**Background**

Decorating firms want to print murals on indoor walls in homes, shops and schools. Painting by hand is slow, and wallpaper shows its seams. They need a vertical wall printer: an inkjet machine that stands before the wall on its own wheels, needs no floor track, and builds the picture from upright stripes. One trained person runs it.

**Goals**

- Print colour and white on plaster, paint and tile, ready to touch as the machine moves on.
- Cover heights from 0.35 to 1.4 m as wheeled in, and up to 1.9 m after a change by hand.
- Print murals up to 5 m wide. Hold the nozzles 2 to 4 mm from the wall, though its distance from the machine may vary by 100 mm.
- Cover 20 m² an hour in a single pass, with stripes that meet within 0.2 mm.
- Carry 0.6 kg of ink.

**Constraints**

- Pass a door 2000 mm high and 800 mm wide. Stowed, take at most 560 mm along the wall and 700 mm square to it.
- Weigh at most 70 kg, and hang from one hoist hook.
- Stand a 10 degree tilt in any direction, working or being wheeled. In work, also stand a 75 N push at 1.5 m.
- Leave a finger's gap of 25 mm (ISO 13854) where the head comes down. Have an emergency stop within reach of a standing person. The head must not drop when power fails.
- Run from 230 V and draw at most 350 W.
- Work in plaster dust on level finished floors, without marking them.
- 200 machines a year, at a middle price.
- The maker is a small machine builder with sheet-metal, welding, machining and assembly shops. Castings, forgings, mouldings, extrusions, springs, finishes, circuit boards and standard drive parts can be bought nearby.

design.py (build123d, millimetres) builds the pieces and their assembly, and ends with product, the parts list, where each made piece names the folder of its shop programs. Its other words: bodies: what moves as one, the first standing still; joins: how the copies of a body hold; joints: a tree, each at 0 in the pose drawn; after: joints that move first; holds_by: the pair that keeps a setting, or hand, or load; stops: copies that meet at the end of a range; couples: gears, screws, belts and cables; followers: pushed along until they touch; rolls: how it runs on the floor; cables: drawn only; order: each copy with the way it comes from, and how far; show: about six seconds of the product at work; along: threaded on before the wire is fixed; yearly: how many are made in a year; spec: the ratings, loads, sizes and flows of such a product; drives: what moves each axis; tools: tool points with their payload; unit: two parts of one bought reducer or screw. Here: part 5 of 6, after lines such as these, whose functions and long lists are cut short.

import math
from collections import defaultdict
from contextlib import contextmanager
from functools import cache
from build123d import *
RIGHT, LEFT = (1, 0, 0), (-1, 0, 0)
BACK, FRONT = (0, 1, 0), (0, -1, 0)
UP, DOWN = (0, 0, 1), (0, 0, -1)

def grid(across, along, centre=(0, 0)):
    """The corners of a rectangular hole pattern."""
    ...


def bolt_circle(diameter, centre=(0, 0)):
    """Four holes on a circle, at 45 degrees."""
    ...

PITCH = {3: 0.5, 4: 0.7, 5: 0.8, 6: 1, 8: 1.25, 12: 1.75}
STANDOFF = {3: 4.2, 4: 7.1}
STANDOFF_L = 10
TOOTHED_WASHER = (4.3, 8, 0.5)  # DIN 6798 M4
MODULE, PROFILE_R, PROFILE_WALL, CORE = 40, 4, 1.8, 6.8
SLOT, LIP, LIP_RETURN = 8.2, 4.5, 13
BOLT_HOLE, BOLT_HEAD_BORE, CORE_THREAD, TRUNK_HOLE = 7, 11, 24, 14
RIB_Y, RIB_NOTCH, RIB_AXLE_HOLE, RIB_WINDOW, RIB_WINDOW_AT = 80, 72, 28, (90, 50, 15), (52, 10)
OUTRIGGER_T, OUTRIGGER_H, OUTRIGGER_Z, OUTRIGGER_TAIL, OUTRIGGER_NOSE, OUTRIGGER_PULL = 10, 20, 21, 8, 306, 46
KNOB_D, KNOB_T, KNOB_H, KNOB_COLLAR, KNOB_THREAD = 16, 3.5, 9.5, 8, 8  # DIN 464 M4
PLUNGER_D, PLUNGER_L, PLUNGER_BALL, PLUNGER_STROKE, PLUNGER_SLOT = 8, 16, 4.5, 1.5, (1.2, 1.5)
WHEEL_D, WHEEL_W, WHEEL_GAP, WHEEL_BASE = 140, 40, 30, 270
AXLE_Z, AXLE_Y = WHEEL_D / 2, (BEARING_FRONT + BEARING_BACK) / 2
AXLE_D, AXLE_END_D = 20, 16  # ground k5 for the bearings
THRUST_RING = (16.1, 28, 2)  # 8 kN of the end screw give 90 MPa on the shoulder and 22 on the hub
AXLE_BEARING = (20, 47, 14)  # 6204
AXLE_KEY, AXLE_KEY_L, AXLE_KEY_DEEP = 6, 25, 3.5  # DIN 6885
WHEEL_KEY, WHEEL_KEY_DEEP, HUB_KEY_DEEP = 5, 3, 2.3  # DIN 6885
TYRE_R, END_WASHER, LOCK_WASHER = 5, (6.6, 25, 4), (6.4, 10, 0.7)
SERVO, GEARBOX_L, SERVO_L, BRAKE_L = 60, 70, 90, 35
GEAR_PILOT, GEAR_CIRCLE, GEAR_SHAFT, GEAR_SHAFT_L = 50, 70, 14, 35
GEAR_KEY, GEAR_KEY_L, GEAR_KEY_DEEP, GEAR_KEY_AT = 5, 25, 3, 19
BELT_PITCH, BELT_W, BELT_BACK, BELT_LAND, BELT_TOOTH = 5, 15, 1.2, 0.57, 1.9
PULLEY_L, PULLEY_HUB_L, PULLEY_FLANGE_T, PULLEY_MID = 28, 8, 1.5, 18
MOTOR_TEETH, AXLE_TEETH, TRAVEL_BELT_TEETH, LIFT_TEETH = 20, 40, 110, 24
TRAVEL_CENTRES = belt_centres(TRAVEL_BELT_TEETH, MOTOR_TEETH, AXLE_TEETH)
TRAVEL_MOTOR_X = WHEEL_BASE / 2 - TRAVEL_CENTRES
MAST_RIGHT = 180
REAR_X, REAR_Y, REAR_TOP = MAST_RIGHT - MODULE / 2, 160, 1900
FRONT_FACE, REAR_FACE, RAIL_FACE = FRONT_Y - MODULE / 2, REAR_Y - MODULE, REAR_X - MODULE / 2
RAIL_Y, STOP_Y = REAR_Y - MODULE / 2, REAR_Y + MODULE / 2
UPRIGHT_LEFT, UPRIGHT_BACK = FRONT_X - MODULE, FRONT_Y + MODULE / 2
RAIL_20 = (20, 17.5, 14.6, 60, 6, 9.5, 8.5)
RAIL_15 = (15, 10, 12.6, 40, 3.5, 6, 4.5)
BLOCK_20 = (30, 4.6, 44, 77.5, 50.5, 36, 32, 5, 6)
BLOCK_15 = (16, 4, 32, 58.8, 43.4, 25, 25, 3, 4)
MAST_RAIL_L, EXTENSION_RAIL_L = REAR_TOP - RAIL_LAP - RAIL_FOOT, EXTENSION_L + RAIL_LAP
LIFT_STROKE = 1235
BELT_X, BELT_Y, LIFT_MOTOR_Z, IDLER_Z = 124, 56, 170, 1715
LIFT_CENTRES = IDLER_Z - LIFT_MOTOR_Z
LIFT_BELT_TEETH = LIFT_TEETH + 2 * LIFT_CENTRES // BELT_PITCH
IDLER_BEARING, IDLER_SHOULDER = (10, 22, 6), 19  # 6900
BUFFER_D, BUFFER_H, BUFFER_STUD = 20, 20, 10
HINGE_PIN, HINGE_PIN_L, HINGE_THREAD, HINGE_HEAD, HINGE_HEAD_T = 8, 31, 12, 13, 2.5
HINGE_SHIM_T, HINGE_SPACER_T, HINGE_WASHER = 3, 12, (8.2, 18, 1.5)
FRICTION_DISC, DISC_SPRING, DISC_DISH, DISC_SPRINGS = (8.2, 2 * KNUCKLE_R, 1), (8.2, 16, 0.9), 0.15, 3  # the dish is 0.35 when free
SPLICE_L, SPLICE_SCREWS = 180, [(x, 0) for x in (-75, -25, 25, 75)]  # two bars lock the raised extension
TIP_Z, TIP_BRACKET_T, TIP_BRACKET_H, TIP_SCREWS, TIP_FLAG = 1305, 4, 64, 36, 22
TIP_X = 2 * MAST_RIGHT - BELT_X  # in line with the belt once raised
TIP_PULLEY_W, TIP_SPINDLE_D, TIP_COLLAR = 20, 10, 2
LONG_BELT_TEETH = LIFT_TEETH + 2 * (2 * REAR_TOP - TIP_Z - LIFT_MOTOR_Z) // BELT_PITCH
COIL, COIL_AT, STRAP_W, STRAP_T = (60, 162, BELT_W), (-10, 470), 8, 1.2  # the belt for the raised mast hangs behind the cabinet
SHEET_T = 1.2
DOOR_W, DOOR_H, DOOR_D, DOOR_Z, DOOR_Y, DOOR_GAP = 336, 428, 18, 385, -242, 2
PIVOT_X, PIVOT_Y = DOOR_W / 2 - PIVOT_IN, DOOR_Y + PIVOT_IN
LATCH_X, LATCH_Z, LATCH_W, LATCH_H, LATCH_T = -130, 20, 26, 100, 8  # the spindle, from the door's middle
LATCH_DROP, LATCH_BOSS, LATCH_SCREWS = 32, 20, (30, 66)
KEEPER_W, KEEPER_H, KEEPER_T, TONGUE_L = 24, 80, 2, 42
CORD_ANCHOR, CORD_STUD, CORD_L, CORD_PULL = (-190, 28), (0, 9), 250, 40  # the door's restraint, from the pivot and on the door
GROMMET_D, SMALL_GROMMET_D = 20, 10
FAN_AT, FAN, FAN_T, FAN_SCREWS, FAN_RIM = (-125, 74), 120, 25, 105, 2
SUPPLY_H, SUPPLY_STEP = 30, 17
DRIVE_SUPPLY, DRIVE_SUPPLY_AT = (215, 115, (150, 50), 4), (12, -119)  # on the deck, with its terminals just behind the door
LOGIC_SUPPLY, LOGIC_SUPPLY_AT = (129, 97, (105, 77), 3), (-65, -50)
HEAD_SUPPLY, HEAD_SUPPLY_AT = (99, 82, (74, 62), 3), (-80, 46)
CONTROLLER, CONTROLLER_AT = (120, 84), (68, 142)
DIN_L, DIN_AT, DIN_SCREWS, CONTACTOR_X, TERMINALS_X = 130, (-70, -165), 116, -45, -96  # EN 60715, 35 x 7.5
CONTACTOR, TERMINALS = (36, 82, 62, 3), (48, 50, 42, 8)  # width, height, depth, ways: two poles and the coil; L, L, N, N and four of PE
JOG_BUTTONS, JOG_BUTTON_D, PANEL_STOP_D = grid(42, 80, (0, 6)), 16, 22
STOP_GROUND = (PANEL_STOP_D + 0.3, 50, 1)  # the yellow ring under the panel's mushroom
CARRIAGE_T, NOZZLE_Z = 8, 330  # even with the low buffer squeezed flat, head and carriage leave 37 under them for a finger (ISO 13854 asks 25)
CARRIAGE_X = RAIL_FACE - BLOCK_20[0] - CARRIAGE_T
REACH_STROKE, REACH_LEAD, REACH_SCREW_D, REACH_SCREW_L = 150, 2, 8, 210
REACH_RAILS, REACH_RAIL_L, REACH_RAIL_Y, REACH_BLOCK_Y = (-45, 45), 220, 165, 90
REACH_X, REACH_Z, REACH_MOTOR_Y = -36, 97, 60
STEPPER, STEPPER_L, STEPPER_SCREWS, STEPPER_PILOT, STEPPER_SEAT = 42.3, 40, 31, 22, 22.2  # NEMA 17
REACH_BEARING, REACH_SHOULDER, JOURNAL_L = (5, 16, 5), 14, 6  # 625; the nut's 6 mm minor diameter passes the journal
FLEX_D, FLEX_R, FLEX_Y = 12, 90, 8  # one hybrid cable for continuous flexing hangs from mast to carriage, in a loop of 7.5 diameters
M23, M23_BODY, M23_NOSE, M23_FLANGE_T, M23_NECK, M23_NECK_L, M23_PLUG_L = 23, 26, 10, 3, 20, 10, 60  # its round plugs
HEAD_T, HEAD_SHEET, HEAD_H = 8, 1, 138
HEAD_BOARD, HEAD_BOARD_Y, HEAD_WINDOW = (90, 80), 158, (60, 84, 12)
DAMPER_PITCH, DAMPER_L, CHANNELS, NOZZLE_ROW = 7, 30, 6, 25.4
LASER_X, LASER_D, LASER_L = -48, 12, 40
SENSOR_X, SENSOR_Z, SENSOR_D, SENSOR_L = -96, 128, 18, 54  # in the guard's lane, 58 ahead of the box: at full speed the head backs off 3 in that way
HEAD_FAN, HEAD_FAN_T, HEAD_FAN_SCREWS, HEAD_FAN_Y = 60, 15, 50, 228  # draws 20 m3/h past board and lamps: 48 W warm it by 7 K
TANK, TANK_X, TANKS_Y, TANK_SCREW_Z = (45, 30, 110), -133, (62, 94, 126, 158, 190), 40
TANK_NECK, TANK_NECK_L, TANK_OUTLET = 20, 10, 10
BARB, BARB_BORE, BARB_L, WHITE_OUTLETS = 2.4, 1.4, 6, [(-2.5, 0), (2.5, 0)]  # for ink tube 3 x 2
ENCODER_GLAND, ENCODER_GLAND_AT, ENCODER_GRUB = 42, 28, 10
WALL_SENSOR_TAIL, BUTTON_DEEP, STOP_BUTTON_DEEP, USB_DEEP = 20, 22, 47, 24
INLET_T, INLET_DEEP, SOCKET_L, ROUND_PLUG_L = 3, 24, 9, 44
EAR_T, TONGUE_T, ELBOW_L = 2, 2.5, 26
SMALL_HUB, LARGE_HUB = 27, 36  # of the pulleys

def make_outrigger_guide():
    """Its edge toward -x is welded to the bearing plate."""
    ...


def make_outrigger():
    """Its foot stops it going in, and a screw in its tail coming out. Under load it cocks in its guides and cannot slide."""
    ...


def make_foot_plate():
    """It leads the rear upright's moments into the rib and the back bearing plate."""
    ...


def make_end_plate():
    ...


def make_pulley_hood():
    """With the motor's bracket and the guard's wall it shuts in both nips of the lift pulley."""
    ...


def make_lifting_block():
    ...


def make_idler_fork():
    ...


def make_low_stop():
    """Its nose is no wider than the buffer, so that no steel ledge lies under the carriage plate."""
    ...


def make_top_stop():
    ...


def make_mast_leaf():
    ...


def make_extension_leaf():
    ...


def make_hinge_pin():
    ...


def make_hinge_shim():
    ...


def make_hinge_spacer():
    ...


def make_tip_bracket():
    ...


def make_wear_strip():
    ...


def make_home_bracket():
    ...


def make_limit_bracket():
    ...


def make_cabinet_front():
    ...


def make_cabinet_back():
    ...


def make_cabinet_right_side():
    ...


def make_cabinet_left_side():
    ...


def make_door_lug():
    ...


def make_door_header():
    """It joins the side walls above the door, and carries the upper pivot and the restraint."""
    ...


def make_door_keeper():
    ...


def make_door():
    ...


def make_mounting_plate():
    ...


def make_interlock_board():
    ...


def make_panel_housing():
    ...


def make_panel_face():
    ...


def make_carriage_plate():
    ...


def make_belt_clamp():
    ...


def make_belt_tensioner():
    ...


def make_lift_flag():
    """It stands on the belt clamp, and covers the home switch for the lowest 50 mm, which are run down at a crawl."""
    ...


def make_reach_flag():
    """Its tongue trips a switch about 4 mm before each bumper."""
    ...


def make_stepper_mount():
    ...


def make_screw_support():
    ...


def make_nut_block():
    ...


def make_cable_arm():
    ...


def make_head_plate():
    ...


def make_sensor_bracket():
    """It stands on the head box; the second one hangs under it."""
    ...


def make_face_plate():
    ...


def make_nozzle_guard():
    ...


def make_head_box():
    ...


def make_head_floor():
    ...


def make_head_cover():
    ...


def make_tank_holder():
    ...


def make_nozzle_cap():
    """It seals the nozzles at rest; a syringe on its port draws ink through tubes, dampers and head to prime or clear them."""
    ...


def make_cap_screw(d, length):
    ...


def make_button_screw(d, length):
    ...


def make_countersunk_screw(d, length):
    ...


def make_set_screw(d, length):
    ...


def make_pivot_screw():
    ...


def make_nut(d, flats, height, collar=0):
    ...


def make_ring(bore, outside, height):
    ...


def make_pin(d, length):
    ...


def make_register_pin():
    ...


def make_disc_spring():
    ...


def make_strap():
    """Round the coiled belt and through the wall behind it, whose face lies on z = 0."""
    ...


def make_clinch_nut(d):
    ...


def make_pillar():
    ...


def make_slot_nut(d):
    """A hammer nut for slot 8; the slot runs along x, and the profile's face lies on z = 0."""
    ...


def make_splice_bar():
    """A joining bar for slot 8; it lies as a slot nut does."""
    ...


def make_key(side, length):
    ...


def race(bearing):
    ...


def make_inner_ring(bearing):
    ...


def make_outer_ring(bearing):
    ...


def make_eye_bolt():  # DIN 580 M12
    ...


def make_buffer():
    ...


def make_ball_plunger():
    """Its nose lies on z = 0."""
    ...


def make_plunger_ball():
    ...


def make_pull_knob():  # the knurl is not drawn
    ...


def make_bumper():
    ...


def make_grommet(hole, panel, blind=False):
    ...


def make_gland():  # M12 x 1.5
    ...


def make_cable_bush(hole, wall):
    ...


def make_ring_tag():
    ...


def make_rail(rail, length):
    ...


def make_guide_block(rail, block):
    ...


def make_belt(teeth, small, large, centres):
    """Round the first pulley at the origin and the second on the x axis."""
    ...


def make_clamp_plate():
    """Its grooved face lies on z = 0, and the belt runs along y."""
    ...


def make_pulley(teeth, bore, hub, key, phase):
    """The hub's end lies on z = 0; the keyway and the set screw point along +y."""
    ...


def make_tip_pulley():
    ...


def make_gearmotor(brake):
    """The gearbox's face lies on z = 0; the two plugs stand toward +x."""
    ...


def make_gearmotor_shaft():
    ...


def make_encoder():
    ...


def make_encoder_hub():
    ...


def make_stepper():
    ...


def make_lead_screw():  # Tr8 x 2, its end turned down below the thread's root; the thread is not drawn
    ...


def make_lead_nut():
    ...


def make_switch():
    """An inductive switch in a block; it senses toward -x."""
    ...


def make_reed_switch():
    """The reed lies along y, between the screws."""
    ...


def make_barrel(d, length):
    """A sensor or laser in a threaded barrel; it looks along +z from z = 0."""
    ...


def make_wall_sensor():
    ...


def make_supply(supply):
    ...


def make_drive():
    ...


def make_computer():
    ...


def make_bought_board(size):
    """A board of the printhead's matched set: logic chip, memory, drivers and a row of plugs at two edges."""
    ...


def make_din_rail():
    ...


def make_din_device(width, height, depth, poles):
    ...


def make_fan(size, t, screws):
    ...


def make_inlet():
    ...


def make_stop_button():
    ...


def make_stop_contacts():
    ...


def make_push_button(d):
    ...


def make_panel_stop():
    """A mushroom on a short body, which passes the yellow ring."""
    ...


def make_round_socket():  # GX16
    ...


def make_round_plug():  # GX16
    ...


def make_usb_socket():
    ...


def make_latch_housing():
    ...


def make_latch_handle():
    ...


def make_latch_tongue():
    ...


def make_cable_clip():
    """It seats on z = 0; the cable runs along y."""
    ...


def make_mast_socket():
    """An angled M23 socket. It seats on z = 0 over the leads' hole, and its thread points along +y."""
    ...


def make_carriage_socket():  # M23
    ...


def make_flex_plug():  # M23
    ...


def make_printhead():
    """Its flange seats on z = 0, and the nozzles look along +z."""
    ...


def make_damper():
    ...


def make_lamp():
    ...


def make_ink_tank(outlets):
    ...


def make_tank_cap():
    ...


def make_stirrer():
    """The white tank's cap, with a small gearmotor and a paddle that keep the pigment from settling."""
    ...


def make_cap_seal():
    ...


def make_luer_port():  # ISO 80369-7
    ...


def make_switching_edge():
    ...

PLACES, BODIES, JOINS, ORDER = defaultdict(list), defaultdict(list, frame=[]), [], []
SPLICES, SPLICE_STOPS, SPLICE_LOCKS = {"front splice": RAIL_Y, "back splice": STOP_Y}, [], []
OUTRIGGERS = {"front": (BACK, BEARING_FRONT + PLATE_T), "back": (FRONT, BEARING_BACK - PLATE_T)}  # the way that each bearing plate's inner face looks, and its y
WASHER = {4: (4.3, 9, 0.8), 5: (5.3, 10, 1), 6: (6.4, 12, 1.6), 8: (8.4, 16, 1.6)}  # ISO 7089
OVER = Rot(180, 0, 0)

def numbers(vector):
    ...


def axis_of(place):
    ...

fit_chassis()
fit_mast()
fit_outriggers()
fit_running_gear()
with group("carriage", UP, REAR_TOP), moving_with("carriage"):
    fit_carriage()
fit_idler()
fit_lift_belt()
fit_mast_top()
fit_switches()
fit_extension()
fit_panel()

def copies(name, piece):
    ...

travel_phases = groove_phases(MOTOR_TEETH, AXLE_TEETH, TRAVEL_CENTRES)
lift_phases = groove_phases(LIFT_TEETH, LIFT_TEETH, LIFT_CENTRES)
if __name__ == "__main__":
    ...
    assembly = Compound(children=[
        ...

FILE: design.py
        *copies("Lifting block", make_lifting_block()),  # Lifting block
        *copies("Idler fork", make_idler_fork()),  # Idler fork
        *copies("Mast leaf", make_mast_leaf()),  # Mast leaf
        *copies("Extension leaf", make_extension_leaf()),  # Extension leaf
        *copies("Hinge spacer", make_hinge_spacer()),  # Hinge spacer
        *copies("Carriage plate", make_carriage_plate()),  # Carriage plate
        *copies("Belt clamp", make_belt_clamp()),  # Belt clamp
        *copies("Stepper mount", make_stepper_mount()),  # Stepper mount
        *copies("Screw support", make_screw_support()),  # Screw support
        *copies("Nut block", make_nut_block()),  # Nut block
        *copies("Head plate", make_head_plate()),  # Head plate
        *copies("Face plate", make_face_plate()),  # Face plate
        *copies("Low stop", make_low_stop()),  # Low stop
        *copies("Top stop", make_top_stop()),  # Top stop
        *copies("Hinge shim", make_hinge_shim()),  # Hinge shim
        *copies("Tip bracket", make_tip_bracket()),  # Tip bracket
        *copies("Wear strip", make_wear_strip()),  # Wear strip
        *copies("Home bracket", make_home_bracket()),  # Home bracket
        *copies("Limit bracket", make_limit_bracket()),  # Limit bracket
        *copies("Cabinet front", make_cabinet_front()),  # Cabinet front
        *copies("Cabinet back", make_cabinet_back()),  # Cabinet back
        *copies("Cabinet right side", make_cabinet_right_side()),  # Cabinet right side
        *copies("Cabinet left side", make_cabinet_left_side()),  # Cabinet left side
        *copies("Door keeper", make_door_keeper()),  # Door keeper
        *copies("Door lug", make_door_lug()),  # Door lug
        *copies("Door header", make_door_header()),  # Door header
        *copies("Door", make_door()),  # Door
        *copies("Mounting plate", make_mounting_plate()),  # Mounting plate
        *copies("Interlock board", make_interlock_board()),  # Interlock board
        *copies("Panel housing", make_panel_housing()),  # Panel housing
        *copies("Panel face", make_panel_face()),  # Panel face
        *copies("Cable arm", make_cable_arm()),  # Cable arm
        *copies("Nozzle guard", make_nozzle_guard()),  # Nozzle guard
        *copies("Lift flag", make_lift_flag()),  # Lift flag
        *copies("Reach flag", make_reach_flag()),  # Reach flag
        *copies("Sensor bracket", make_sensor_bracket()),  # Sensor bracket
        *copies("Head box", make_head_box()),  # Head box
        *copies("Head floor", make_head_floor()),  # Head floor
        *copies("Head cover", make_head_cover()),  # Head cover
        *copies("Tank holder", make_tank_holder()),  # Tank holder
        *copies("Nozzle cap", make_nozzle_cap()),  # Nozzle cap
        *copies("Foot plate", make_foot_plate()),  # Foot plate
        *copies("End plate", make_end_plate()),  # End plate
        *copies("Pulley hood", make_pulley_hood()),  # Pulley hood
        *copies("Belt tensioner", make_belt_tensioner()),  # Belt tensioner
        *copies("Hinge pin", make_hinge_pin()),  # Hinge pin
        *copies("Outrigger", make_outrigger()),  # Outrigger
        *copies("Outrigger guide", make_outrigger_guide()),  # Outrigger guide
        *copies("Set screw M4x5", make_set_screw(4, 5)),  # Set screw M4x5
        *copies("Set screw M6x10", make_set_screw(6, 10)),  # Set screw M6x10
        *copies("Nut M6", make_nut(6, 10, 5.2)),  # Nut M6
        *copies("Lock nut M8", make_nut(8, 13, 6.8, 2.4)),  # Lock nut M8
        *copies("Cord stud", make_pin(4, 12)),  # Cord stud
        *copies("Cable gland", make_gland()),  # Cable gland
        *copies("Washer M4", make_ring(*WASHER[4])),  # Washer M4
        *copies("Washer M5", make_ring(*WASHER[5])),  # Washer M5
        *copies("Washer M6", make_ring(*WASHER[6])),  # Washer M6
        *copies("Washer M8", make_ring(*WASHER[8])),  # Washer M8
        *copies("Clinch nut M3", make_clinch_nut(3)),  # Clinch nut M3
        *copies("Clinch nut M4", make_clinch_nut(4)),  # Clinch nut M4
        *copies("Clinch nut M6", make_clinch_nut(6)),  # Clinch nut M6
        *copies("Standoff M3", make_ring(3, STANDOFF[3], STANDOFF_L)),  # Standoff M3
        *copies("Standoff M4", make_ring(4, STANDOFF[4], STANDOFF_L)),  # Standoff M4
        *copies("Nut M4", make_nut(4, 7, 3.2)),  # Nut M4
        *copies("Earth stud", make_pin(4, 12)),  # Earth stud
        *copies("Dowel 3x10", make_pin(3, 10)),  # Dowel 3x10
        *copies("Magnet", make_pin(6, 3)),  # Magnet
        *copies("Bumper", make_bumper()),  # Bumper
        *copies("Pivot washer", make_ring(*WASHER[5])),  # Pivot washer
        *copies("Bearing 6204 outer ring", make_outer_ring(AXLE_BEARING)),  # Bearing 6204 outer ring
        *copies("Bearing 6204 inner ring", make_inner_ring(AXLE_BEARING)),  # Bearing 6204 inner ring
        *copies("Bearing 6900 outer ring", make_outer_ring(IDLER_BEARING)),  # Bearing 6900 outer ring
        *copies("Bearing 6900 inner ring", make_inner_ring(IDLER_BEARING)),  # Bearing 6900 inner ring
        *copies("Bearing 625 outer ring", make_outer_ring(REACH_BEARING)),  # Bearing 625 outer ring

        *copies("Bearing 625 inner ring", make_inner_ring(REACH_BEARING)),  # Bearing 625 inner ring
        *copies("Slot nut M4", make_slot_nut(4)),  # Slot nut M4
        *copies("Slot nut M5", make_slot_nut(5)),  # Slot nut M5
        *copies("Slot nut M6", make_slot_nut(6)),  # Slot nut M6
        *copies("Panel nut M12", make_nut(12, 17, 4)),  # Panel nut M12
        *copies("Panel nut M16", make_nut(16, 19, 2.5)),  # Panel nut M16
        *copies("Panel nut M18", make_nut(18, 24, 4)),  # Panel nut M18
        *copies("Panel nut M20", make_nut(20, 24, 3)),  # Panel nut M20
        *copies("Panel nut M22", make_nut(22, 25, 3)),  # Panel nut M22
        *copies("Splice bar", make_splice_bar()),  # Splice bar
        *copies("Cord eyelet", make_ring_tag()),  # Cord eyelet
        *copies("Pillar M3", make_pillar()),  # Pillar M3
        *copies("Pivot screw", make_pivot_screw()),  # Pivot screw
        *copies("Hinge washer", make_ring(*HINGE_WASHER)),  # Hinge washer
        *copies("Friction disc", make_ring(*FRICTION_DISC)),  # Friction disc
        *copies("Disc spring", make_disc_spring()),  # Disc spring
        *copies("Register pin", make_register_pin()),  # Register pin
        *copies("Thrust ring", make_ring(*THRUST_RING)),  # Thrust ring
        *copies("Toothed washer", make_ring(*TOOTHED_WASHER)),  # Toothed washer
        *copies("Wheel washer", make_ring(*END_WASHER)),  # Wheel washer
        *copies("Lock washer", make_ring(*LOCK_WASHER)),  # Lock washer
        *copies("Mast cable bush", make_cable_bush(TRUNK_HOLE, PROFILE_WALL)),  # Mast cable bush
        *copies("Latch washer", make_ring(4.3, 12, 1)),  # Latch washer
        *copies("Axle key", make_key(AXLE_KEY, AXLE_KEY_L)),  # Axle key
        *copies("Wheel key", make_key(WHEEL_KEY, AXLE_KEY_L)),  # Wheel key
        *copies("Motor key", make_key(GEAR_KEY, GEAR_KEY_L)),  # Motor key
        *copies("Lifting eye", make_eye_bolt()),  # Lifting eye
        *copies("Buffer", make_buffer()),  # Buffer
        *copies("Ball plunger", make_ball_plunger()),  # Ball plunger
        *copies("Plunger ball", make_plunger_ball()),  # Plunger ball
        *copies("Pull knob", make_pull_knob()),  # Pull knob
        *copies("Head grommet", make_grommet(GROMMET_D, HEAD_SHEET)),  # Head grommet
        *copies("Cabinet grommet", make_grommet(GROMMET_D, SHEET_T)),  # Cabinet grommet
        *copies("Blind grommet", make_grommet(GROMMET_D, SHEET_T, blind=True)),  # Blind grommet
        *copies("Panel grommet", make_grommet(SMALL_GROMMET_D, SHEET_T)),  # Panel grommet
        *copies("Earth tag", make_ring_tag()),  # Earth tag
        *copies("Cable clip", make_cable_clip()),  # Cable clip
        *copies("Mast rail", make_rail(RAIL_20, MAST_RAIL_L)),  # Mast rail
        *copies("Lift guide block", make_guide_block(RAIL_20, BLOCK_20)),  # Lift guide block
        *copies("Extension rail", make_rail(RAIL_20, EXTENSION_RAIL_L)),  # Extension rail
        *copies("Reach rail", make_rail(RAIL_15, REACH_RAIL_L)),  # Reach rail
        *copies("Reach guide block", make_guide_block(RAIL_15, BLOCK_15)),  # Reach guide block
        *copies("Travel gearmotor", make_gearmotor(0)),  # Travel gearmotor
        *copies("Travel gearmotor shaft", make_gearmotor_shaft()),  # Travel gearmotor shaft
        *copies("Lift gearmotor", make_gearmotor(BRAKE_L)),  # Lift gearmotor
        *copies("Lift gearmotor shaft", make_gearmotor_shaft()),  # Lift gearmotor shaft
        *copies("Travel motor pulley", make_pulley(MOTOR_TEETH, GEAR_SHAFT, SMALL_HUB, GEAR_KEY, travel_phases[0])),  # Travel motor pulley
        *copies("Axle pulley", make_pulley(AXLE_TEETH, AXLE_D, LARGE_HUB, AXLE_KEY, travel_phases[1])),  # Axle pulley
        *copies("Lift motor pulley", make_pulley(LIFT_TEETH, GEAR_SHAFT, SMALL_HUB, GEAR_KEY, lift_phases[0])),  # Lift motor pulley
        *copies("Idler pulley", make_pulley(LIFT_TEETH, IDLER_BEARING[0], SMALL_HUB, 0, lift_phases[1])),  # Idler pulley
        *copies("Travel belt", make_belt(TRAVEL_BELT_TEETH, MOTOR_TEETH, AXLE_TEETH, TRAVEL_CENTRES)),  # Travel belt
        *copies("Lift belt", make_belt(LIFT_BELT_TEETH, LIFT_TEETH, LIFT_TEETH, LIFT_CENTRES)),  # Lift belt
        *copies("Long lift belt", make_ring(*COIL)),  # Long lift belt
        *copies("Belt strap", make_strap()),  # Belt strap
        *copies("Belt clamp plate", make_clamp_plate()),  # Belt clamp plate
        *copies("Tip pulley bearing", make_ring(TIP_SPINDLE_D, race(IDLER_BEARING), TIP_PULLEY_W)),  # Tip pulley bearing
        *copies("Tip pulley", make_tip_pulley()),  # Tip pulley
        *copies("Lift encoder", make_encoder()),  # Lift encoder
        *copies("Lift encoder hub", make_encoder_hub()),  # Lift encoder hub
        *copies("Reach stepper", make_stepper()),  # Reach stepper
        *copies("Reach lead screw", make_lead_screw()),  # Reach lead screw
        *copies("Reach nut", make_lead_nut()),  # Reach nut
        *copies("Limit switch", make_switch()),  # Limit switch
        *copies("Reed switch", make_reed_switch()),  # Reed switch
        *copies("Ultrasonic sensor", make_barrel(SENSOR_D, SENSOR_L)),  # Ultrasonic sensor
        *copies("Cross laser", make_barrel(LASER_D, LASER_L)),  # Cross laser
        *copies("Wall sensor", make_wall_sensor()),  # Wall sensor
        *copies("Drive supply", make_supply(DRIVE_SUPPLY)),  # Drive supply
        *copies("Logic supply", make_supply(LOGIC_SUPPLY)),  # Logic supply
        *copies("Head supply", make_supply(HEAD_SUPPLY)),  # Head supply
        *copies("Servo driver", make_drive()),  # Servo driver
        *copies("Stepper driver", make_drive()),  # Stepper driver
        *copies("Computer", make_computer()),  # Computer
        *copies("Print controller", make_bought_board(CONTROLLER)),  # Print controller
        *copies("Head board", make_bought_board(HEAD_BOARD)),  # Head board
        *copies("DIN rail", make_din_rail()),  # DIN rail
        *copies("Contactor", make_din_device(*CONTACTOR)),  # Contactor
        *copies("Terminal blocks", make_din_device(*TERMINALS)),  # Terminal blocks
        *copies("Fan", make_fan(FAN, FAN_T, FAN_SCREWS)),  # Fan
        *copies("Head fan", make_fan(HEAD_FAN, HEAD_FAN_T, HEAD_FAN_SCREWS)),  # Head fan
        *copies("Mains inlet", make_inlet()),  # Mains inlet
        *copies("Emergency stop button", make_stop_button()),  # Emergency stop button
        *copies("Emergency stop nut", make_ring(22, 29, 6)),  # Emergency stop nut
        *copies("Emergency stop contacts", make_stop_contacts()),  # Emergency stop contacts
        *copies("Jog button", make_push_button(JOG_BUTTON_D)),  # Jog button
        *copies("Stop ground", make_ring(*STOP_GROUND)),  # Stop ground
        *copies("Panel stop button", make_panel_stop()),  # Panel stop button
        *copies("Panel socket", make_round_socket()),  # Panel socket
        *copies("Panel plug", make_round_plug()),  # Panel plug
        *copies("USB socket", make_usb_socket()),  # USB socket
        *copies("Latch housing", make_latch_housing()),  # Latch housing
        *copies("Latch handle", make_latch_handle()),  # Latch handle
        *copies("Latch tongue", make_latch_tongue()),  # Latch tongue
        *copies("Mast socket", make_mast_socket()),  # Mast socket
        *copies("Carriage socket", make_carriage_socket()),  # Carriage socket
        *copies("Flex cable plug", make_flex_plug()),  # Flex cable plug
        *copies("Printhead", make_printhead()),  # Printhead
        *copies("Ink damper", make_damper()),  # Ink damper
        *copies("UV lamp", make_lamp()),  # UV lamp
        *copies("Ink tank", make_ink_tank([(0, 0)])),  # Ink tank
        *copies("Tank cap", make_tank_cap()),  # Tank cap
        *copies("White tank", make_ink_tank(WHITE_OUTLETS)),  # White tank
        *copies("Ink stirrer", make_stirrer()),  # Ink stirrer
        *copies("Cap seal", make_cap_seal()),  # Cap seal
        *copies("Priming port", make_luer_port()),  # Priming port
        *copies("Switching edge", make_switching_edge()),  # Switching edge
        *copies("Button screw M3x6", make_button_screw(3, 6)),  # Button screw M3x6
        *copies("Button screw M3x8", make_button_screw(3, 8)),  # Button screw M3x8
        *copies("Button screw M4x6", make_button_screw(4, 6)),  # Button screw M4x6
        *copies("Button screw M4x8", make_button_screw(4, 8)),  # Button screw M4x8
        *copies("Button screw M4x12", make_button_screw(4, 12)),  # Button screw M4x12
        *copies("Button screw M6x8", make_button_screw(6, 8)),  # Button screw M6x8
        *copies("Button screw M6x10", make_button_screw(6, 10)),  # Button screw M6x10
        *copies("Button screw M6x20", make_button_screw(6, 20)),  # Button screw M6x20
        *copies("Cap screw M3x10", make_cap_screw(3, 10)),  # Cap screw M3x10
        *copies("Cap screw M3x12", make_cap_screw(3, 12)),  # Cap screw M3x12
        *copies("Cap screw M4x10", make_cap_screw(4, 10)),  # Cap screw M4x10
        *copies("Cap screw M4x16", make_cap_screw(4, 16)),  # Cap screw M4x16
        *copies("Cap screw M4x25", make_cap_screw(4, 25)),  # Cap screw M4x25
        *copies("Cap screw M4x30", make_cap_screw(4, 30)),  # Cap screw M4x30
        *copies("Cap screw M4x50", make_cap_screw(4, 50)),  # Cap screw M4x50
        *copies("Cap screw M5x12", make_cap_screw(5, 12)),  # Cap screw M5x12
        *copies("Cap screw M5x16", make_cap_screw(5, 16)),  # Cap screw M5x16
        *copies("Cap screw M5x20", make_cap_screw(5, 20)),  # Cap screw M5x20
        *copies("Cap screw M5x70", make_cap_screw(5, 70)),  # Cap screw M5x70
        *copies("Cap screw M6x12", make_cap_screw(6, 12)),  # Cap screw M6x12
        *copies("Cap screw M6x16", make_cap_screw(6, 16)),  # Cap screw M6x16
        *copies("Cap screw M6x20", make_cap_screw(6, 20)),  # Cap screw M6x20
        *copies("Cap screw M6x30", make_cap_screw(6, 30)),  # Cap screw M6x30
        *copies("Cap screw M6x35", make_cap_screw(6, 35)),  # Cap screw M6x35
        *copies("Cap screw M6x40", make_cap_screw(6, 40)),  # Cap screw M6x40
        *copies("Cap screw M6x75", make_cap_screw(6, 75)),  # Cap screw M6x75
        *copies("Cap screw M6x110", make_cap_screw(6, 110)),  # Cap screw M6x110
        *copies("Cap screw M8x25", make_cap_screw(8, 25)),  # Cap screw M8x25
        *copies("Cap screw M8x35", make_cap_screw(8, 35)),  # Cap screw M8x35
        *copies("Cap screw M8x50", make_cap_screw(8, 50)),  # Cap screw M8x50
        *copies("Countersunk screw M4x16", make_countersunk_screw(4, 16)),  # Countersunk screw M4x16
    ])


# ---------------------------------------------------------------- product


def made(folder, material, finish):
    return {"folder": folder, "material": material, "finish": finish}


def bought(name, material, finish, grams, threads=None, **more):
    return {"bought": name, "material": material, "finish": finish, "grams": round(grams, 1), **({"threads": threads} if threads else {}), **more}


def threads(d, start, end, points=((0, 0),), male=False, pitch=None):
    """Threads along z."""
    return [{"male": male, "d": d, "pitch": pitch or PITCH[d], "from": [x, y, start], "to": [x, y, end]} for x, y in points]


def cross_thread(d, start, end, male=False, pitch=None):
    return [{"male": male, "d": d, "pitch": pitch or PITCH[d], "from": list(start), "to": list(end)}]


def pulley_entry(teeth, bore, hub, key, grams):
    thread = cross_thread(4, (0, (bore + key) / 2, PULLEY_HUB_L / 2), (0, hub / 2, PULLEY_HUB_L / 2))
    return bought(f"timing pulley HTD 5M, {teeth} teeth, 15 mm belt, bore {bore}" + ", keyway" * bool(key), "aluminium 6061", "aluminium", grams, thread)


def panel_nut_entry(d, flats, t, grams):
    return bought(f"thin panel nut M{d}x1, hexagon {flats}, {t} thick, brass", "brass", "nickel", grams, threads(d, 0, t, pitch=1))


def block_threads(block):
    return threads(block[7], block[0], block[0] - block[8], grid(block[5], block[6]))


def supply_entry(rating, supply, grams):
    name = f"enclosed power supply {rating}, {supply[0]} x {supply[1]} x {SUPPLY_H}"
    return bought(name, "aluminium", "aluminium", grams, threads(supply[3], 0, 6, grid(*supply[2])))


PLATE, SHEET, PROFILE = "aluminium 6061-T6", "aluminium 5052-H32", "aluminium 6063-T6"
STEEL, THIN_STEEL, SHAFT_STEEL = "mild steel S235", "steel DC01", "steel C45"
BLUE, ORANGE, WHITE, GREY, BLACK = "#2b5580 paint", "#f0742a paint", "#e6e7e9 paint", "#85878a paint", "black paint"
TRAVEL_MOTOR = "servo gearmotor 48 V 200 W, frame 60, 17-bit encoder, planetary gearbox 10:1"
LIFT_MOTOR = "servo gearmotor 48 V 200 W, frame 60, 17-bit encoder, 24 V holding brake, planetary gearbox 5:1"
LIFT_GUIDE = f"profile rail and carriage 20, standard, {MAST_RAIL_L} long, 17.8 kN"
REACH_GUIDE = f"profile rail and carriage miniature 15, long, {REACH_RAIL_L} long, 6.37 kN"
REACH_MOTOR = f"lead screw stepper motor 17 x 40, Tr8 x 2, {REACH_SCREW_L} long, end turned to 5 x {JOURNAL_L}"
ENCODER = "hollow-shaft encoder 58 mm with tether and M12 plug, bore 10, 5 V, 5000 lines"
TIP_PULLEY = "toothed idler HTD 5M, 24 teeth, 15 mm belt, on two ball bearings, bore 10"
LATCH = "swing-handle cabinet latch 100 x 26, quarter turn, with key"
PLUNGER = "ball plunger M8 x 16, slot, steel, 15 to 30 N"
STOP_BUTTON = "mushroom emergency stop M22, latching, two NC contacts, 24 V 6 A"
INK_TANK = "ink tank 120 ml with vented cap and a barb for 3 x 2 tube, for UV ink"
WHITE_TANK = "ink tank 120 ml with two barbs for 3 x 2 tube, vented cap with stirrer 24 V 1 W, for white UV ink"
TANK_THREADS = (threads(TANK_NECK, TANK[2], TANK[2] + TANK_NECK_L, male=True, pitch=2)
                + cross_thread(4, (TANK[0] / 2, 0, TANK_SCREW_Z), (TANK[0] / 2 - 8.5, 0, TANK_SCREW_Z)))
DOOR_SWING = 104
OUTRIGGERS_OUT = {f"{side} outrigger": OUTRIGGER_PULL for side in OUTRIGGERS}
STRIPE = round(math.degrees(NOZZLE_ROW / (WHEEL_D / 2)), 2)  # the wheels' turn for one stripe
LIFT_RATIO = 360 / (LIFT_TEETH * BELT_PITCH)  # degrees a millimetre

product = {
    "name": "Vertical wall mural printer",
    "yearly": 200,
    "pieces": {
        "Deck": made("deck", SHEET, BLUE),
        "Chassis rib": made("chassis_rib", SHEET, BLUE),
        "Bearing plate": made("bearing_plate", SHEET, BLUE),
        "Motor plate": made("motor_plate", PLATE, "aluminium"),
        "Bearing housing": made("bearing_housing", PLATE, BLACK),
        "Drive axle": made("drive_axle", SHAFT_STEEL, "zinc steel"),
        "Free axle": made("free_axle", SHAFT_STEEL, "zinc steel"),
        "Idler shaft": made("idler_shaft", SHAFT_STEEL, "zinc steel"),
        "Tip spindle": made("tip_spindle", SHAFT_STEEL, "zinc steel"),
        "Wheel hub": made("wheel_hub", "aluminium A356", "#a9a8a2 paint"),
        "Tyre": made("tyre", "TPU", "#a8262c plastic"),
        "Sensor stalk": made("sensor_stalk", STEEL, "#a8935a paint"),
        "Front upright": made("front_upright", PROFILE, "aluminium"),
        "Rear upright": made("rear_upright", PROFILE, "aluminium"),
        "Mast extension": made("mast_extension", PROFILE, "aluminium"),
        "Post": made("post", PROFILE, "aluminium"),
        "Rung": made("rung", PROFILE, "aluminium"),
        "Crossbar": made("crossbar", PROFILE, "aluminium"),
        "Wide tie": made("wide_tie", PROFILE, "aluminium"),
        "Narrow tie": made("narrow_tie", PROFILE, "aluminium"),
        "Lift motor bracket": made("lift_motor_bracket", PLATE, BLACK),
        "Belt guard": made("belt_guard", THIN_STEEL, BLACK),
        "Top plate": made("top_plate", SHEET, "aluminium"),
        "Lifting block": made("lifting_block", PLATE, "aluminium"),
        "Idler fork": made("idler_fork", PLATE, "aluminium"),
        "Mast leaf": made("mast_leaf", PLATE, "aluminium"),
        "Extension leaf": made("extension_leaf", PLATE, "aluminium"),
        "Hinge spacer": made("hinge_spacer", PLATE, "aluminium"),
        "Carriage plate": made("carriage_plate", PLATE, "aluminium"),
        "Belt clamp": made("belt_clamp", PLATE, "aluminium"),
        "Stepper mount": made("stepper_mount", PLATE, "aluminium"),
        "Screw support": made("screw_support", PLATE, "aluminium"),
        "Nut block": made("nut_block", PLATE, "aluminium"),
        "Head plate": made("head_plate", PLATE, "aluminium"),
        "Face plate": made("face_plate", PLATE, "black anodised aluminium"),
        "Low stop": made("low_stop", STEEL, "zinc steel"),
        "Top stop": made("top_stop", SHEET, "aluminium"),
        "Hinge shim": made("hinge_shim", SHEET, "aluminium"),
        "Tip bracket": made("tip_bracket", STEEL, "zinc steel"),
        "Wear strip": made("wear_strip", "phenolic laminate", "#6b5040 plastic"),
        "Home bracket": made("home_bracket", THIN_STEEL, BLACK),
        "Limit bracket": made("limit_bracket", THIN_STEEL, GREY),
        "Cabinet front": made("cabinet_front", THIN_STEEL, ORANGE),
        "Cabinet back": made("cabinet_back", THIN_STEEL, ORANGE),
        "Cabinet right side": made("cabinet_right_side", THIN_STEEL, ORANGE),
        "Cabinet left side": made("cabinet_left_side", THIN_STEEL, ORANGE),
        "Door keeper": made("door_keeper", THIN_STEEL, ORANGE),
        "Door lug": made("door_lug", STEEL, ORANGE),
        "Door header": made("door_header", STEEL, ORANGE),
        "Door": made("door", THIN_STEEL, WHITE),
        "Mounting plate": made("mounting_plate", SHEET, "aluminium"),
        "Interlock board": made("interlock_board", "FR4", "green plastic"),
        "Panel housing": made("panel_housing", THIN_STEEL, GREY),
        "Panel face": made("panel_face", THIN_STEEL, WHITE),
        "Cable arm": made("cable_arm", STEEL, "zinc steel"),
        "Nozzle guard": made("nozzle_guard", STEEL, "blackened steel"),
        "Lift flag": made("lift_flag", THIN_STEEL, "zinc steel"),
        "Reach flag": made("reach_flag", THIN_STEEL, "zinc steel"),
        "Sensor bracket": made("sensor_bracket", THIN_STEEL, "zinc steel"),
        "Head box": made("head_box", THIN_STEEL, GREY),
        "Head floor": made("head_floor", THIN_STEEL, GREY),
        "Head cover": made("head_cover", THIN_STEEL, GREY),
        "Tank holder": made("tank_holder", SHEET, GREY),
        "Nozzle cap": made("nozzle_cap", PLATE, "black anodised aluminium"),
        "Foot plate": made("foot_plate", SHEET, BLUE),
        "End plate": made("end_plate", STEEL, "zinc steel"),
        "Pulley hood": made("pulley_hood", THIN_STEEL, BLACK),
        "Belt tensioner": made("belt_tensioner", PLATE, "aluminium"),
        "Hinge pin": {**made("hinge_pin", SHAFT_STEEL, "zinc steel"), "threads": threads(8, HINGE_PIN_L - HINGE_THREAD, HINGE_PIN_L, male=True)},
        "Outrigger": made("outrigger", PLATE, "black anodised aluminium"),
        "Outrigger guide": made("outrigger_guide", SHEET, BLUE),
        "Set screw M4x5": {"bought": "ISO4026 M4x5"},
        "Set screw M6x10": {"bought": "ISO4026 M6x10"},
        "Nut M6": {"bought": "ISO4032 M6"},
        "Lock nut M8": {"bought": "ISO7040 M8"},
        "Cord stud": {"bought": "STUD M4x12"},
        "Cable gland": {"bought": "GLAND M12"},
        "Washer M4": {"bought": "ISO7089 M4"},
        "Washer M5": {"bought": "ISO7089 M5"},
        "Washer M6": {"bought": "ISO7089 M6"},
        "Washer M8": {"bought": "ISO7089 M8"},
        "Clinch nut M3": {"bought": "CLINCH M3"},
        "Clinch nut M4": {"bought": "CLINCH M4"},
        "Clinch nut M6": {"bought": "CLINCH M6"},
        "Standoff M3": {"bought": "STANDOFF M3x10"},
        "Standoff M4": {"bought": "STANDOFF M4x10"},
        "Nut M4": {"bought": "ISO4032 M4"},
        "Earth stud": {"bought": "STUD M4x12"},
        "Dowel 3x10": {"bought": "ISO2338 3x10"},
        "Magnet": {"bought": "MAGNET 6x3"},
        "Bumper": {"bought": "FOOT 10x8"},
        "Pivot washer": {"bought": "NYLON M5"},
        "Bearing 6204 outer ring": {"bought": "BEARING 6204"},
        "Bearing 6204 inner ring": {"bought": "BEARING 6204"},
        "Bearing 6900 outer ring": {"bought": "BEARING 6900"},
        "Bearing 6900 inner ring": {"bought": "BEARING 6900"},
        "Bearing 625 outer ring": {"bought": "BEARING 625"},
        "Bearing 625 inner ring": {"bought": "BEARING 625"},
        "Slot nut M4": bought("drop-in slot nut M4, slot 8, 40 series", "mild steel", "zinc steel", 5.5, threads(4, 2.2 - LIP, -5 - LIP)),
        "Slot nut M5": bought("drop-in slot nut M5, slot 8, 40 series", "mild steel", "zinc steel", 5.1, threads(5, 2.2 - LIP, -5 - LIP)),
        "Slot nut M6": bought("drop-in slot nut M6, slot 8, 40 series", "mild steel", "zinc steel", 4.6, threads(6, 2.2 - LIP, -5 - LIP)),
        "Panel nut M12": panel_nut_entry(12, 17, 4, 4.5),
        "Panel nut M16": panel_nut_entry(16, 19, 2.5, 2.4),
        "Panel nut M18": panel_nut_entry(18, 24, 4, 8),
        "Panel nut M20": panel_nut_entry(20, 24, 3, 4.5),
        "Panel nut M22": panel_nut_entry(22, 25, 3, 4),
        "Splice bar": bought(f"joining bar for slot 8, {SPLICE_L} long, four M6", "steel C45", "zinc steel", 185, threads(6, 2.2 - LIP, -7 - LIP, SPLICE_SCREWS)),
        "Cord eyelet": bought(f"restraint cord, polyester, 3 x {CORD_L}, with two swaged M4 eyelets", "stainless steel 304", "stainless steel", 2),
        "Pillar M3": bought("board pillar M3 x 10, male and female, brass", "brass", "brass", 2.2, threads(3, 0, -6, male=True) + threads(3, STANDOFF_L, 4)),
        "Pivot screw": bought("shoulder screw 5 x 6, M4, 12.9", "alloy steel", "blackened steel", 3.5, threads(4, -2, -8, male=True)),
        "Hinge washer": bought("thrust washer 8 x 18 x 1.5, steel faced with PTFE", "mild steel", "steel", 2.3),
        "Friction disc": bought("friction washer 8 x 32 x 1, moulded brake lining", "phenolic laminate", "dark grey plastic", 1.5),
        "Disc spring": bought("disc spring DIN 2093 A, 16 x 8.2 x 0.9, 1010 N", "spring steel", "blackened steel", 1),
        "Register pin": bought("locating pin 7 x 15, hardened, with a taper nose", "tool steel", "steel", 4),
        "Thrust ring": bought("support washer 16 x 28 x 2, hardened and ground", "spring steel", "steel", 6.5),
        "Toothed washer": bought("toothed lock washer DIN6798 A M4", "spring steel", "zinc steel", 0.1),
        "Wheel washer": bought("shaft-end washer M6, 25 x 4, hardened", "steel C45", "zinc steel", 14),
        "Lock washer": bought("ribbed lock washer M6, 10 x 0.7", "spring steel", "zinc steel", 0.3),
        "Mast cable bush": bought("push-in cable bush for a 14 mm hole, bore 12", "PA6", "black plastic", 0.4),
        "Latch washer": bought("large or penny washer ISO7093 M4, 12 x 1, zinc steel", "mild steel", "zinc steel", 0.8),
        "Axle key": bought("parallel key DIN6885 A 6 x 6 x 25, steel C45", "steel C45", "steel", 6.7),
        "Wheel key": bought("parallel key DIN6885 A 5 x 5 x 25, steel C45", "steel C45", "steel", 4.7),
        "Motor key": bought("parallel key DIN6885 A 5 x 5 x 25, steel C45", "steel C45", "steel", 4.7),
        "Lifting eye": bought("eye bolt DIN580 M12, 340 kg, steel C15E, zinc-plated", "steel", "zinc steel", 163, threads(12, 0, -20.5, male=True)),
        "Buffer": bought("rubber stop buffer 20 x 20, one stud M6 x 10", "rubber", "black rubber", 14, threads(6, 0, -BUFFER_STUD, male=True)),
        "Ball plunger": bought(PLUNGER, "mild steel", "blackened steel", 4.8, threads(PLUNGER_D, -PLUNGER_L, 0, male=True)),
        "Plunger ball": bought(PLUNGER, "hardened steel", "hardened steel", 0.4),
        "Pull knob": bought("knurled thumb screw M4 x 8, with collar, head 16 x 9.5", "mild steel", "blackened steel", 8.4, threads(4, 0, -KNOB_THREAD, male=True)),
        "Head grommet": bought("rubber grommet for a 20 mm hole, 20 x 15, 1 mm panel", "rubber", "black rubber", 1.6, flexible=True),
        "Cabinet grommet": bought("rubber grommet for a 20 mm hole, 20 x 15, 1.5 mm panel", "rubber", "black rubber", 1.7, flexible=True),
        "Blind grommet": bought("rubber grommet, blind, for a 20 mm hole, 20 x 15, 1.5 mm panel", "rubber", "black rubber", 1.9, flexible=True),
        "Panel grommet": bought("rubber grommet for a 10 mm hole, 10 x 7, 1.5 mm panel", "rubber", "black rubber", 0.6, flexible=True),
        "Earth tag": bought("earth lug M4 for 1.5 mm2, crimped", "copper", "tin", 0.8),
        "Cable clip": bought("cable clip for slotted profile, 4 mm cable, M4", "PA6", "black plastic", 2),
        "Mast rail": bought(LIFT_GUIDE, "bearing steel", "ground steel", 2.21 * MAST_RAIL_L),
        "Lift guide block": bought(LIFT_GUIDE, "bearing steel", "ground steel", 300, block_threads(BLOCK_20)),
        "Extension rail": bought(f"profile rail 20 for a butt joint, {EXTENSION_RAIL_L} long", "bearing steel", "#5d6264 paint", 2.21 * EXTENSION_RAIL_L),
        "Reach rail": bought(REACH_GUIDE, "bearing steel", "ground steel", 1.06 * REACH_RAIL_L),
        "Reach guide block": bought(REACH_GUIDE, "bearing steel", "ground steel", 92, block_threads(BLOCK_15)),
        "Travel gearmotor": bought(TRAVEL_MOTOR, "steel", BLACK, 1800, threads(5, 0, -10, bolt_circle(GEAR_CIRCLE))),
        "Travel gearmotor shaft": bought(TRAVEL_MOTOR, "steel", "steel", 80),
        "Lift gearmotor": bought(LIFT_MOTOR, "steel", BLACK, 2200, threads(5, 0, -10, bolt_circle(GEAR_CIRCLE))),
        "Lift gearmotor shaft": bought(LIFT_MOTOR, "steel", "steel", 80),
        "Travel motor pulley": pulley_entry(MOTOR_TEETH, GEAR_SHAFT, SMALL_HUB, GEAR_KEY, 40),
        "Axle pulley": pulley_entry(AXLE_TEETH, AXLE_D, LARGE_HUB, AXLE_KEY, 158),
        "Lift motor pulley": pulley_entry(LIFT_TEETH, GEAR_SHAFT, SMALL_HUB, GEAR_KEY, 56),
        "Idler pulley": pulley_entry(LIFT_TEETH, IDLER_BEARING[0], SMALL_HUB, 0, 62),
        "Travel belt": bought(f"timing belt round-tooth 5 mm, 15 wide, endless, {TRAVEL_BELT_TEETH * BELT_PITCH} long, {TRAVEL_BELT_TEETH} teeth", "rubber", "black rubber", 28, flexible=True),
        "Lift belt": bought(f"timing belt round-tooth 5 mm, 15 wide, open, {LIFT_BELT_TEETH * BELT_PITCH} long", "rubber", "black rubber", 164, flexible=True),
        "Long lift belt": bought(f"timing belt round-tooth 5 mm, 15 wide, open, {LONG_BELT_TEETH * BELT_PITCH} long, coiled", "rubber", "black rubber", 244),
        "Belt strap": bought("releasable cable tie 8 x 200", "PA6", "black plastic", 2, flexible=True),
        "Belt clamp plate": bought("clamp plate for timing belt HTD 5M, 15 wide, 9 teeth", "aluminium", "aluminium", 16),
        "Tip pulley bearing": bought(TIP_PULLEY, "bearing steel", "steel", 12),
        "Tip pulley": bought(TIP_PULLEY, "aluminium", BLACK, 52),
        "Lift encoder": bought(ENCODER, "aluminium", "#39424d paint", 190),
        "Lift encoder hub": bought(ENCODER, "stainless steel", "steel", 60, cross_thread(4, (0, -5, ENCODER_GRUB), (0, -10, ENCODER_GRUB))),
        "Reach stepper": bought(REACH_MOTOR, "laminated steel", BLACK, 274, threads(3, 0, -4.5, grid(STEPPER_SCREWS, STEPPER_SCREWS))),
        "Reach lead screw": bought(REACH_MOTOR, "stainless steel 304", "rolled steel", 70),
        "Reach nut": bought(REACH_MOTOR, "brass", "brass", 14),
        "Limit switch": bought("inductive proximity switch, block 18 x 30, 5 mm, 24 V, NPN, NC", "PBT", "#4a4d50 plastic", 30),
        "Reed switch": bought("reed switch in a flat housing 16 x 23 x 6, NO, closes at 2 mT, 24 V 0.5 A", "PBT", "black plastic", 4),
        "Ultrasonic sensor": bought("ultrasonic distance sensor M18, 24 V 0.5 W, analogue, 20 to 150 mm", "brass", "nickel", 45, threads(SENSOR_D, 0, -SENSOR_L, male=True, pitch=1)),
        "Cross laser": bought("cross-line laser module M12, 650 nm, class 2, 5 V", "brass", "brass", 18, threads(LASER_D, 0, -LASER_L, male=True, pitch=1)),
        "Wall sensor": bought("optical distance sensor, M18 stem, 24 V 0.6 W, 50 to 800 mm, taught NPN output", "PBT", "#e08a45 plastic", 40, threads(SENSOR_D, 0, -WALL_SENSOR_TAIL, male=True, pitch=1)),
        "Drive supply": supply_entry("48 V 200 W, 4.4 A", DRIVE_SUPPLY, 660),
        "Logic supply": supply_entry("24 V 108 W, 4.5 A", LOGIC_SUPPLY, 340),
        "Head supply": supply_entry("42 V 50 W, 1.2 A", HEAD_SUPPLY, 230),
        "Servo driver": bought("servo driver 24 to 60 V, 10 A, 20 A peak, step and direction, with braking resistor, brake contact, ready and encoder outputs", "aluminium", BLACK, 280),
        "Stepper driver": bought("stepper driver 20 to 50 V, 1 to 4.2 A, step and direction", "aluminium", BLACK, 250),
        "Computer": bought("fanless box computer 24 V 15 W with wireless LAN", "aluminium", "dark grey paint", 350),
        "Print controller": bought("print and motion controller of the printhead's matched set, 24 V 6 W", "FR4", "green plastic", 80),
        "Head board": bought("head driver of the printhead's matched set, 42 V 4 W", "FR4", "green plastic", 60),
        "DIN rail": bought(f"top-hat rail EN 60715 35 x 7.5, {DIN_L} long", "steel", "zinc steel", 45),
        "Contactor": bought("modular contactor, 2 NO, 230 V 20 A, coil 24 V 2 W on A1 and A2, with rail clip", "PA6", "light grey plastic", 210),
        "Terminal blocks": bought("terminal block, 8 ways bridged as 2 L, 2 N and 4 PE, 2.5 mm2, with rail clip", "PA6", "grey plastic", 73),
        "Fan": bought("cabinet fan 120 mm, 24 V 3 W", "PBT", "black plastic", 172),
        "Head fan": bought("exhaust fan 60 x 15, 24 V 2 W, 30 m3/h", "PBT", "black plastic", 40),
        "Mains inlet": bought("mains inlet IEC 60320 C14 with two-pole switch and 4 A fuse, 250 V", "PA6", "black plastic", 30),
        "Emergency stop button": bought(STOP_BUTTON, "PA6", "red plastic", 28, threads(22, 0, -20, male=True, pitch=1.5)),
        "Emergency stop nut": bought(STOP_BUTTON, "PA6", "grey plastic", 4, threads(22, 0, 6, pitch=1.5)),
        "Emergency stop contacts": bought(STOP_BUTTON, "PA6", "grey plastic", 28),
        "Jog button": bought("short-body push button M16, 24 V 1 A", "stainless steel 304", "dark grey paint", 16, threads(JOG_BUTTON_D, 0, -15, male=True, pitch=1)),
        "Stop ground": bought(f"yellow ring for an M22 emergency stop, {STOP_GROUND[1]} x {STOP_GROUND[2]}", "ABS", "#f2c500 plastic", 1.7),
        "Panel stop button": bought("short-body mushroom emergency stop M22, head 32, latching, two NC contacts, 24 V 5 A", "PA6", "red plastic", 30, threads(PANEL_STOP_D, 0, -15, male=True, pitch=1)),
        "Panel socket": bought("GX16 panel socket, front flange, 9 pins, 125 V, 5 A", "zinc", "nickel", 11, threads(16, -SOCKET_L, SOCKET_L, male=True, pitch=1)),
        "Panel plug": bought("GX16 cable plug with boot, 9 contacts, 125 V, 5 A", "zinc", "black plastic", 23, threads(16, 0, SOCKET_L - 1, pitch=1)),
        "USB socket": bought("twin USB-A panel socket, snap-in", "ABS", "black plastic", 12),
        "Latch housing": bought(LATCH, "zinc", GREY, 120, threads(4, 0, LATCH_T - 0.5, [(0, -z) for z in LATCH_SCREWS])),
        "Latch handle": bought(LATCH, "zinc", GREY, 55, threads(4, 0.2 - DOOR_D - KEEPER_T - TONGUE_T, 8 - DOOR_D - KEEPER_T)),
        "Latch tongue": bought(LATCH, "steel", "zinc steel", 15),
        "Mast socket": bought("M23 hybrid socket, angled, with flange, 19 pins, 8 A", "zinc", "nickel", 75,
                              cross_thread(M23, *((0, ELBOW_L + y, FLEX_Y - UPRIGHT_BACK) for y in (0, M23_NOSE)), male=True, pitch=1)),
        "Carriage socket": bought("M23 hybrid panel socket, 19 pins, 8 A", "zinc", "nickel", 35,
                                  threads(M23, M23_FLANGE_T, M23_FLANGE_T + M23_NOSE, male=True, pitch=1) + threads(M23_NECK, 0, -M23_NECK_L, male=True, pitch=1)),
        "Flex cable plug": bought("M23 hybrid cable plug with cable grip, 19 contacts, 8 A", "zinc", "black plastic", 65, threads(M23, 0, M23_NOSE + 1, pitch=1)),
        "Printhead": bought("piezo inkjet printhead, 6 channels of 180 nozzles, 42 V 10 W", "PPS", "black plastic", 90),
        "Ink damper": bought("ink damper with filter and self-sealing valve, for UV ink", "PP", "black plastic", 5),
        "UV lamp": bought("UV LED curing lamp 395 nm, 24 V 24 W, with heat sink and fan", "aluminium", "aluminium", 150),
        "Ink tank": bought(INK_TANK, "HDPE", "black plastic", 31, TANK_THREADS),
        "Tank cap": bought(INK_TANK, "PP", "black plastic", 3, threads(TANK_NECK, 0, 1 - TANK_NECK_L, pitch=2)),
        "White tank": bought(WHITE_TANK, "HDPE", "black plastic", 31, TANK_THREADS),
        "Ink stirrer": bought(WHITE_TANK, "PP", "black plastic", 28, threads(TANK_NECK, 0, 1 - TANK_NECK_L, pitch=2)),
        "Cap seal": bought("capping seal of the printhead's matched set, closed-cell EPDM foam, self-adhesive", "foam", "black rubber", 0.3),
        "Priming port": bought("self-closing female Luer port, M5", "PP", "black plastic", 1, threads(5, 0, -5, male=True)),
        "Switching edge": bought("miniature switching edge 8 x 5, 156 long, 24 V, 5 N, self-adhesive", "rubber", "black rubber", 7),
        "Button screw M3x6": {"bought": "ISO7380 M3x6"},
        "Button screw M3x8": {"bought": "ISO7380 M3x8"},
        "Button screw M4x6": {"bought": "ISO7380 M4x6"},
        "Button screw M4x8": {"bought": "ISO7380 M4x8"},

        "Button screw M4x12": {"bought": "ISO7380 M4x12"},
        "Button screw M6x8": {"bought": "ISO7380 M6x8", "finish": "zinc steel"},
        "Button screw M6x10": {"bought": "ISO7380 M6x10"},
        "Button screw M6x20": {"bought": "ISO7380 M6x20"},
        "Cap screw M3x10": {"bought": "ISO4762 M3x10"},
        "Cap screw M3x12": {"bought": "ISO4762 M3x12"},
        "Cap screw M4x10": {"bought": "ISO4762 M4x10"},
        "Cap screw M4x16": {"bought": "ISO4762 M4x16"},
        "Cap screw M4x25": {"bought": "ISO4762 M4x25"},
        "Cap screw M4x30": {"bought": "ISO4762 M4x30"},
        "Cap screw M4x50": {"bought": "ISO4762 M4x50"},
        "Cap screw M5x12": {"bought": "ISO4762 M5x12"},
        "Cap screw M5x16": {"bought": "ISO4762 M5x16", "finish": "zinc steel"},
        "Cap screw M5x20": {"bought": "ISO4762 M5x20"},
        "Cap screw M5x70": {"bought": "ISO4762 M5x70"},
        "Cap screw M6x12": {"bought": "ISO4762 M6x12"},
        "Cap screw M6x16": {"bought": "ISO4762 M6x16"},
        "Cap screw M6x20": {"bought": "ISO4762 M6x20"},
        "Cap screw M6x30": {"bought": "ISO4762 M6x30"},
        "Cap screw M6x35": {"bought": "ISO4762 M6x35"},
        "Cap screw M6x40": {"bought": "ISO4762 M6x40", "finish": "zinc steel"},
        "Cap screw M6x75": {"bought": "ISO4762 M6x75", "finish": "zinc steel"},
        "Cap screw M6x110": {"bought": "ISO4762 M6x110", "finish": "zinc steel"},
        "Cap screw M8x25": {"bought": "ISO4762 M8x25"},
        "Cap screw M8x35": {"bought": "ISO4762 M8x35"},
        "Cap screw M8x50": {"bought": "ISO4762 M8x50"},
        "Countersunk screw M4x16": {"bought": "ISO10642 M4x16"},
    },
    "bodies": dict(BODIES),
    # Screws on the carriage, the head, the door, the outriggers and the wheels, those in the pulleys, and the ball plungers go in with medium thread lock.
    "joins": JOINS,
    "joints": [
        {"name": "travel", "type": "hinge", "on": "frame", "moves": "drive axle", "at": [WHEEL_BASE / 2, AXLE_Y, AXLE_Z], "axis": BACK},
        {"name": "free axle", "type": "hinge", "on": "frame", "moves": "free axle", "at": [-WHEEL_BASE / 2, AXLE_Y, AXLE_Z], "axis": BACK},
        {"name": "travel motor", "type": "hinge", "on": "frame", "moves": "travel motor shaft", "at": [TRAVEL_MOTOR_X, RIB_Y, AXLE_Z], "axis": BACK},
        # For tall walls the idler unit is unbolted and unplugged, the top stop goes up the raised extension's slot, and the long belt
        # runs over the tip pulley: a stroke of 1855, with the drops timed by the lift driver's encoder output and the top switch as
        # a mid-way check. Only the stroke of the mast as drawn is listed
        {"name": "lift", "type": "slide", "on": "frame", "moves": "carriage", "at": [RAIL_FACE, RAIL_Y, NOZZLE_Z], "axis": UP, "range": [0, LIFT_STROKE],
         "after": OUTRIGGERS_OUT},
        {"name": "lift motor", "type": "hinge", "on": "frame", "moves": "lift motor shaft", "at": [BELT_X, BELT_Y, LIFT_MOTOR_Z], "axis": RIGHT},
        {"name": "idler", "type": "hinge", "on": "frame", "moves": "idler", "at": [BELT_X, BELT_Y, IDLER_Z], "axis": RIGHT},
        {"name": "reach", "type": "slide", "on": "carriage", "moves": "head", "at": [CARRIAGE_X, REACH_BLOCK_Y, NOZZLE_Z], "axis": BACK, "range": [0, REACH_STROKE]},
        {"name": "reach screw", "type": "hinge", "on": "carriage", "moves": "reach screw", "at": [CARRIAGE_X + REACH_X, REACH_MOTOR_Y, NOZZLE_Z + REACH_Z], "axis": BACK},
        # The friction hinge holds the extension at any angle, and shut against 25 N at its tip; raised, the two splice bars lock it.
        {"name": "fold", "type": "hinge", "on": "frame", "moves": "extension", "at": [MAST_RIGHT, REAR_Y, REAR_TOP], "axis": FRONT, "range": [0, 180], "holds_by": ["Friction disc-1", "Mast leaf-1"]},
        *({"name": name, "type": "slide", "on": "frame", "moves": name, "at": [MAST_RIGHT, y, REAR_TOP], "axis": UP, "range": [0, SPLICE_L / 2],
           "after": {"fold": 180}, "holds_by": [lock, "Rear upright-1"]} for (name, y), lock in zip(SPLICES.items(), SPLICE_LOCKS)),
        {"name": "tip pulley", "type": "hinge", "on": "extension", "moves": "tip pulley", "at": [TIP_X, BELT_Y, TIP_Z], "axis": RIGHT},
        # The restraint cord is taut at 100 degrees and takes the load; the range runs on to the jamb
        {"name": "door", "type": "hinge", "on": "frame", "moves": "door", "at": [PIVOT_X, PIVOT_Y, DOOR_Z], "axis": UP, "range": [0, DOOR_SWING], "after": {"latch": 90}},
        {"name": "latch", "type": "hinge", "on": "door", "moves": "latch", "at": [LATCH_X, DOOR_Y, DOOR_Z + LATCH_Z], "axis": FRONT, "range": [0, 90], "holds_by": ["Latch housing-1", "Latch handle-1"]},
        *({"name": f"{side} outrigger", "type": "slide", "on": "frame", "moves": f"{side} outrigger", "at": numbers(PLACES["Outrigger"][k].position), "axis": RIGHT,
           "range": [0, OUTRIGGER_PULL], "holds_by": [f"Plunger ball-{k + 1}", f"Outrigger-{k + 1}"]} for k, side in enumerate(OUTRIGGERS)),
        *({"name": f"{side} detent", "type": "slide", "on": "frame", "moves": f"{side} detent", "at": numbers(place.position), "axis": axis_of(place * OVER),
           "range": [0, PLUNGER_STROKE]} for side, place in zip(OUTRIGGERS, PLACES["Ball plunger"])),
    ],
    "stops": [
        {"joint": "lift", "at": 0, "between": ["Carriage plate-1", "Buffer-1"]},
        {"joint": "lift", "at": LIFT_STROKE, "between": ["Carriage plate-1", "Buffer-2"]},
        {"joint": "reach", "at": 0, "between": ["Bumper-1", "Stepper mount-1"]},
        {"joint": "reach", "at": REACH_STROKE, "between": ["Bumper-2", "Screw support-1"]},
        {"joint": "fold", "at": 0, "between": ["Mast extension-1", "Rear upright-1"]},
        {"joint": "fold", "at": 180, "between": ["Mast extension-1", "Rear upright-1"]},
        *({"joint": name, "at": at, "between": [f"Splice bar-{k + 1}", nuts[k]]} for k, name in enumerate(SPLICES) for at, nuts in zip((0, SPLICE_L / 2), SPLICE_STOPS)),
        {"joint": "door", "at": 0, "between": ["Door-1", "Door keeper-1"]},
        *({"joint": name, "at": 0, "between": [f"Outrigger-{k + 1}", f"Outrigger guide-{2 * k + 2}"]} for k, name in enumerate(OUTRIGGERS_OUT)),
        *({"joint": name, "at": OUTRIGGER_PULL, "between": [BODIES[name][-1], f"Outrigger guide-{2 * k + 1}"]} for k, name in enumerate(OUTRIGGERS_OUT)),  # the tail screw
    ],
    "followers": [{"joint": f"{side} detent", "between": [f"Plunger ball-{k + 1}", f"Outrigger-{k + 1}"], "toward": -1} for k, side in enumerate(OUTRIGGERS)],
    "couples": [
        {"follows": "travel motor", "drive": "travel", "ratio": AXLE_TEETH / MOTOR_TEETH, "between": ["Travel motor pulley-1", "Axle pulley-1"], "belt": "Travel belt-1"},
        # The lift belt is an open length with each end under a clamp plate; it is drawn closed and at rest
        {"follows": "lift motor", "drive": "lift", "ratio": LIFT_RATIO, "between": ["Lift motor pulley-1", "Belt clamp plate-1"], "belt": "Lift belt-1"},
        {"follows": "idler", "drive": "lift motor", "ratio": 1, "between": ["Idler pulley-1", "Lift motor pulley-1"], "belt": "Lift belt-1"},
        {"follows": "reach screw", "drive": "reach", "ratio": -360 / REACH_LEAD, "between": ["Reach lead screw-1", "Reach nut-1"], "unit": True},
    ],
    # It prints on level floors only, and is moved with the head down.
    # The mast stands over the right axle, so both outriggers are pulled out before the head or the extension is raised;
    # the lift does not rise until they are. On the left the bearing plates' heels catch a lean, and with the outriggers stowed, on the right their toes together with the bars.
    # On any of these the driven wheels lose their grip, so the drive cannot push it over. Travel speeds up at 0.5 m/s2.
    "rolls": {"along": RIGHT, "wheels": [["travel", "Tyre-1"], ["travel", "Tyre-2"], ["free axle", "Tyre-3"], ["free axle", "Tyre-4"]], "driven_by": "travel"},
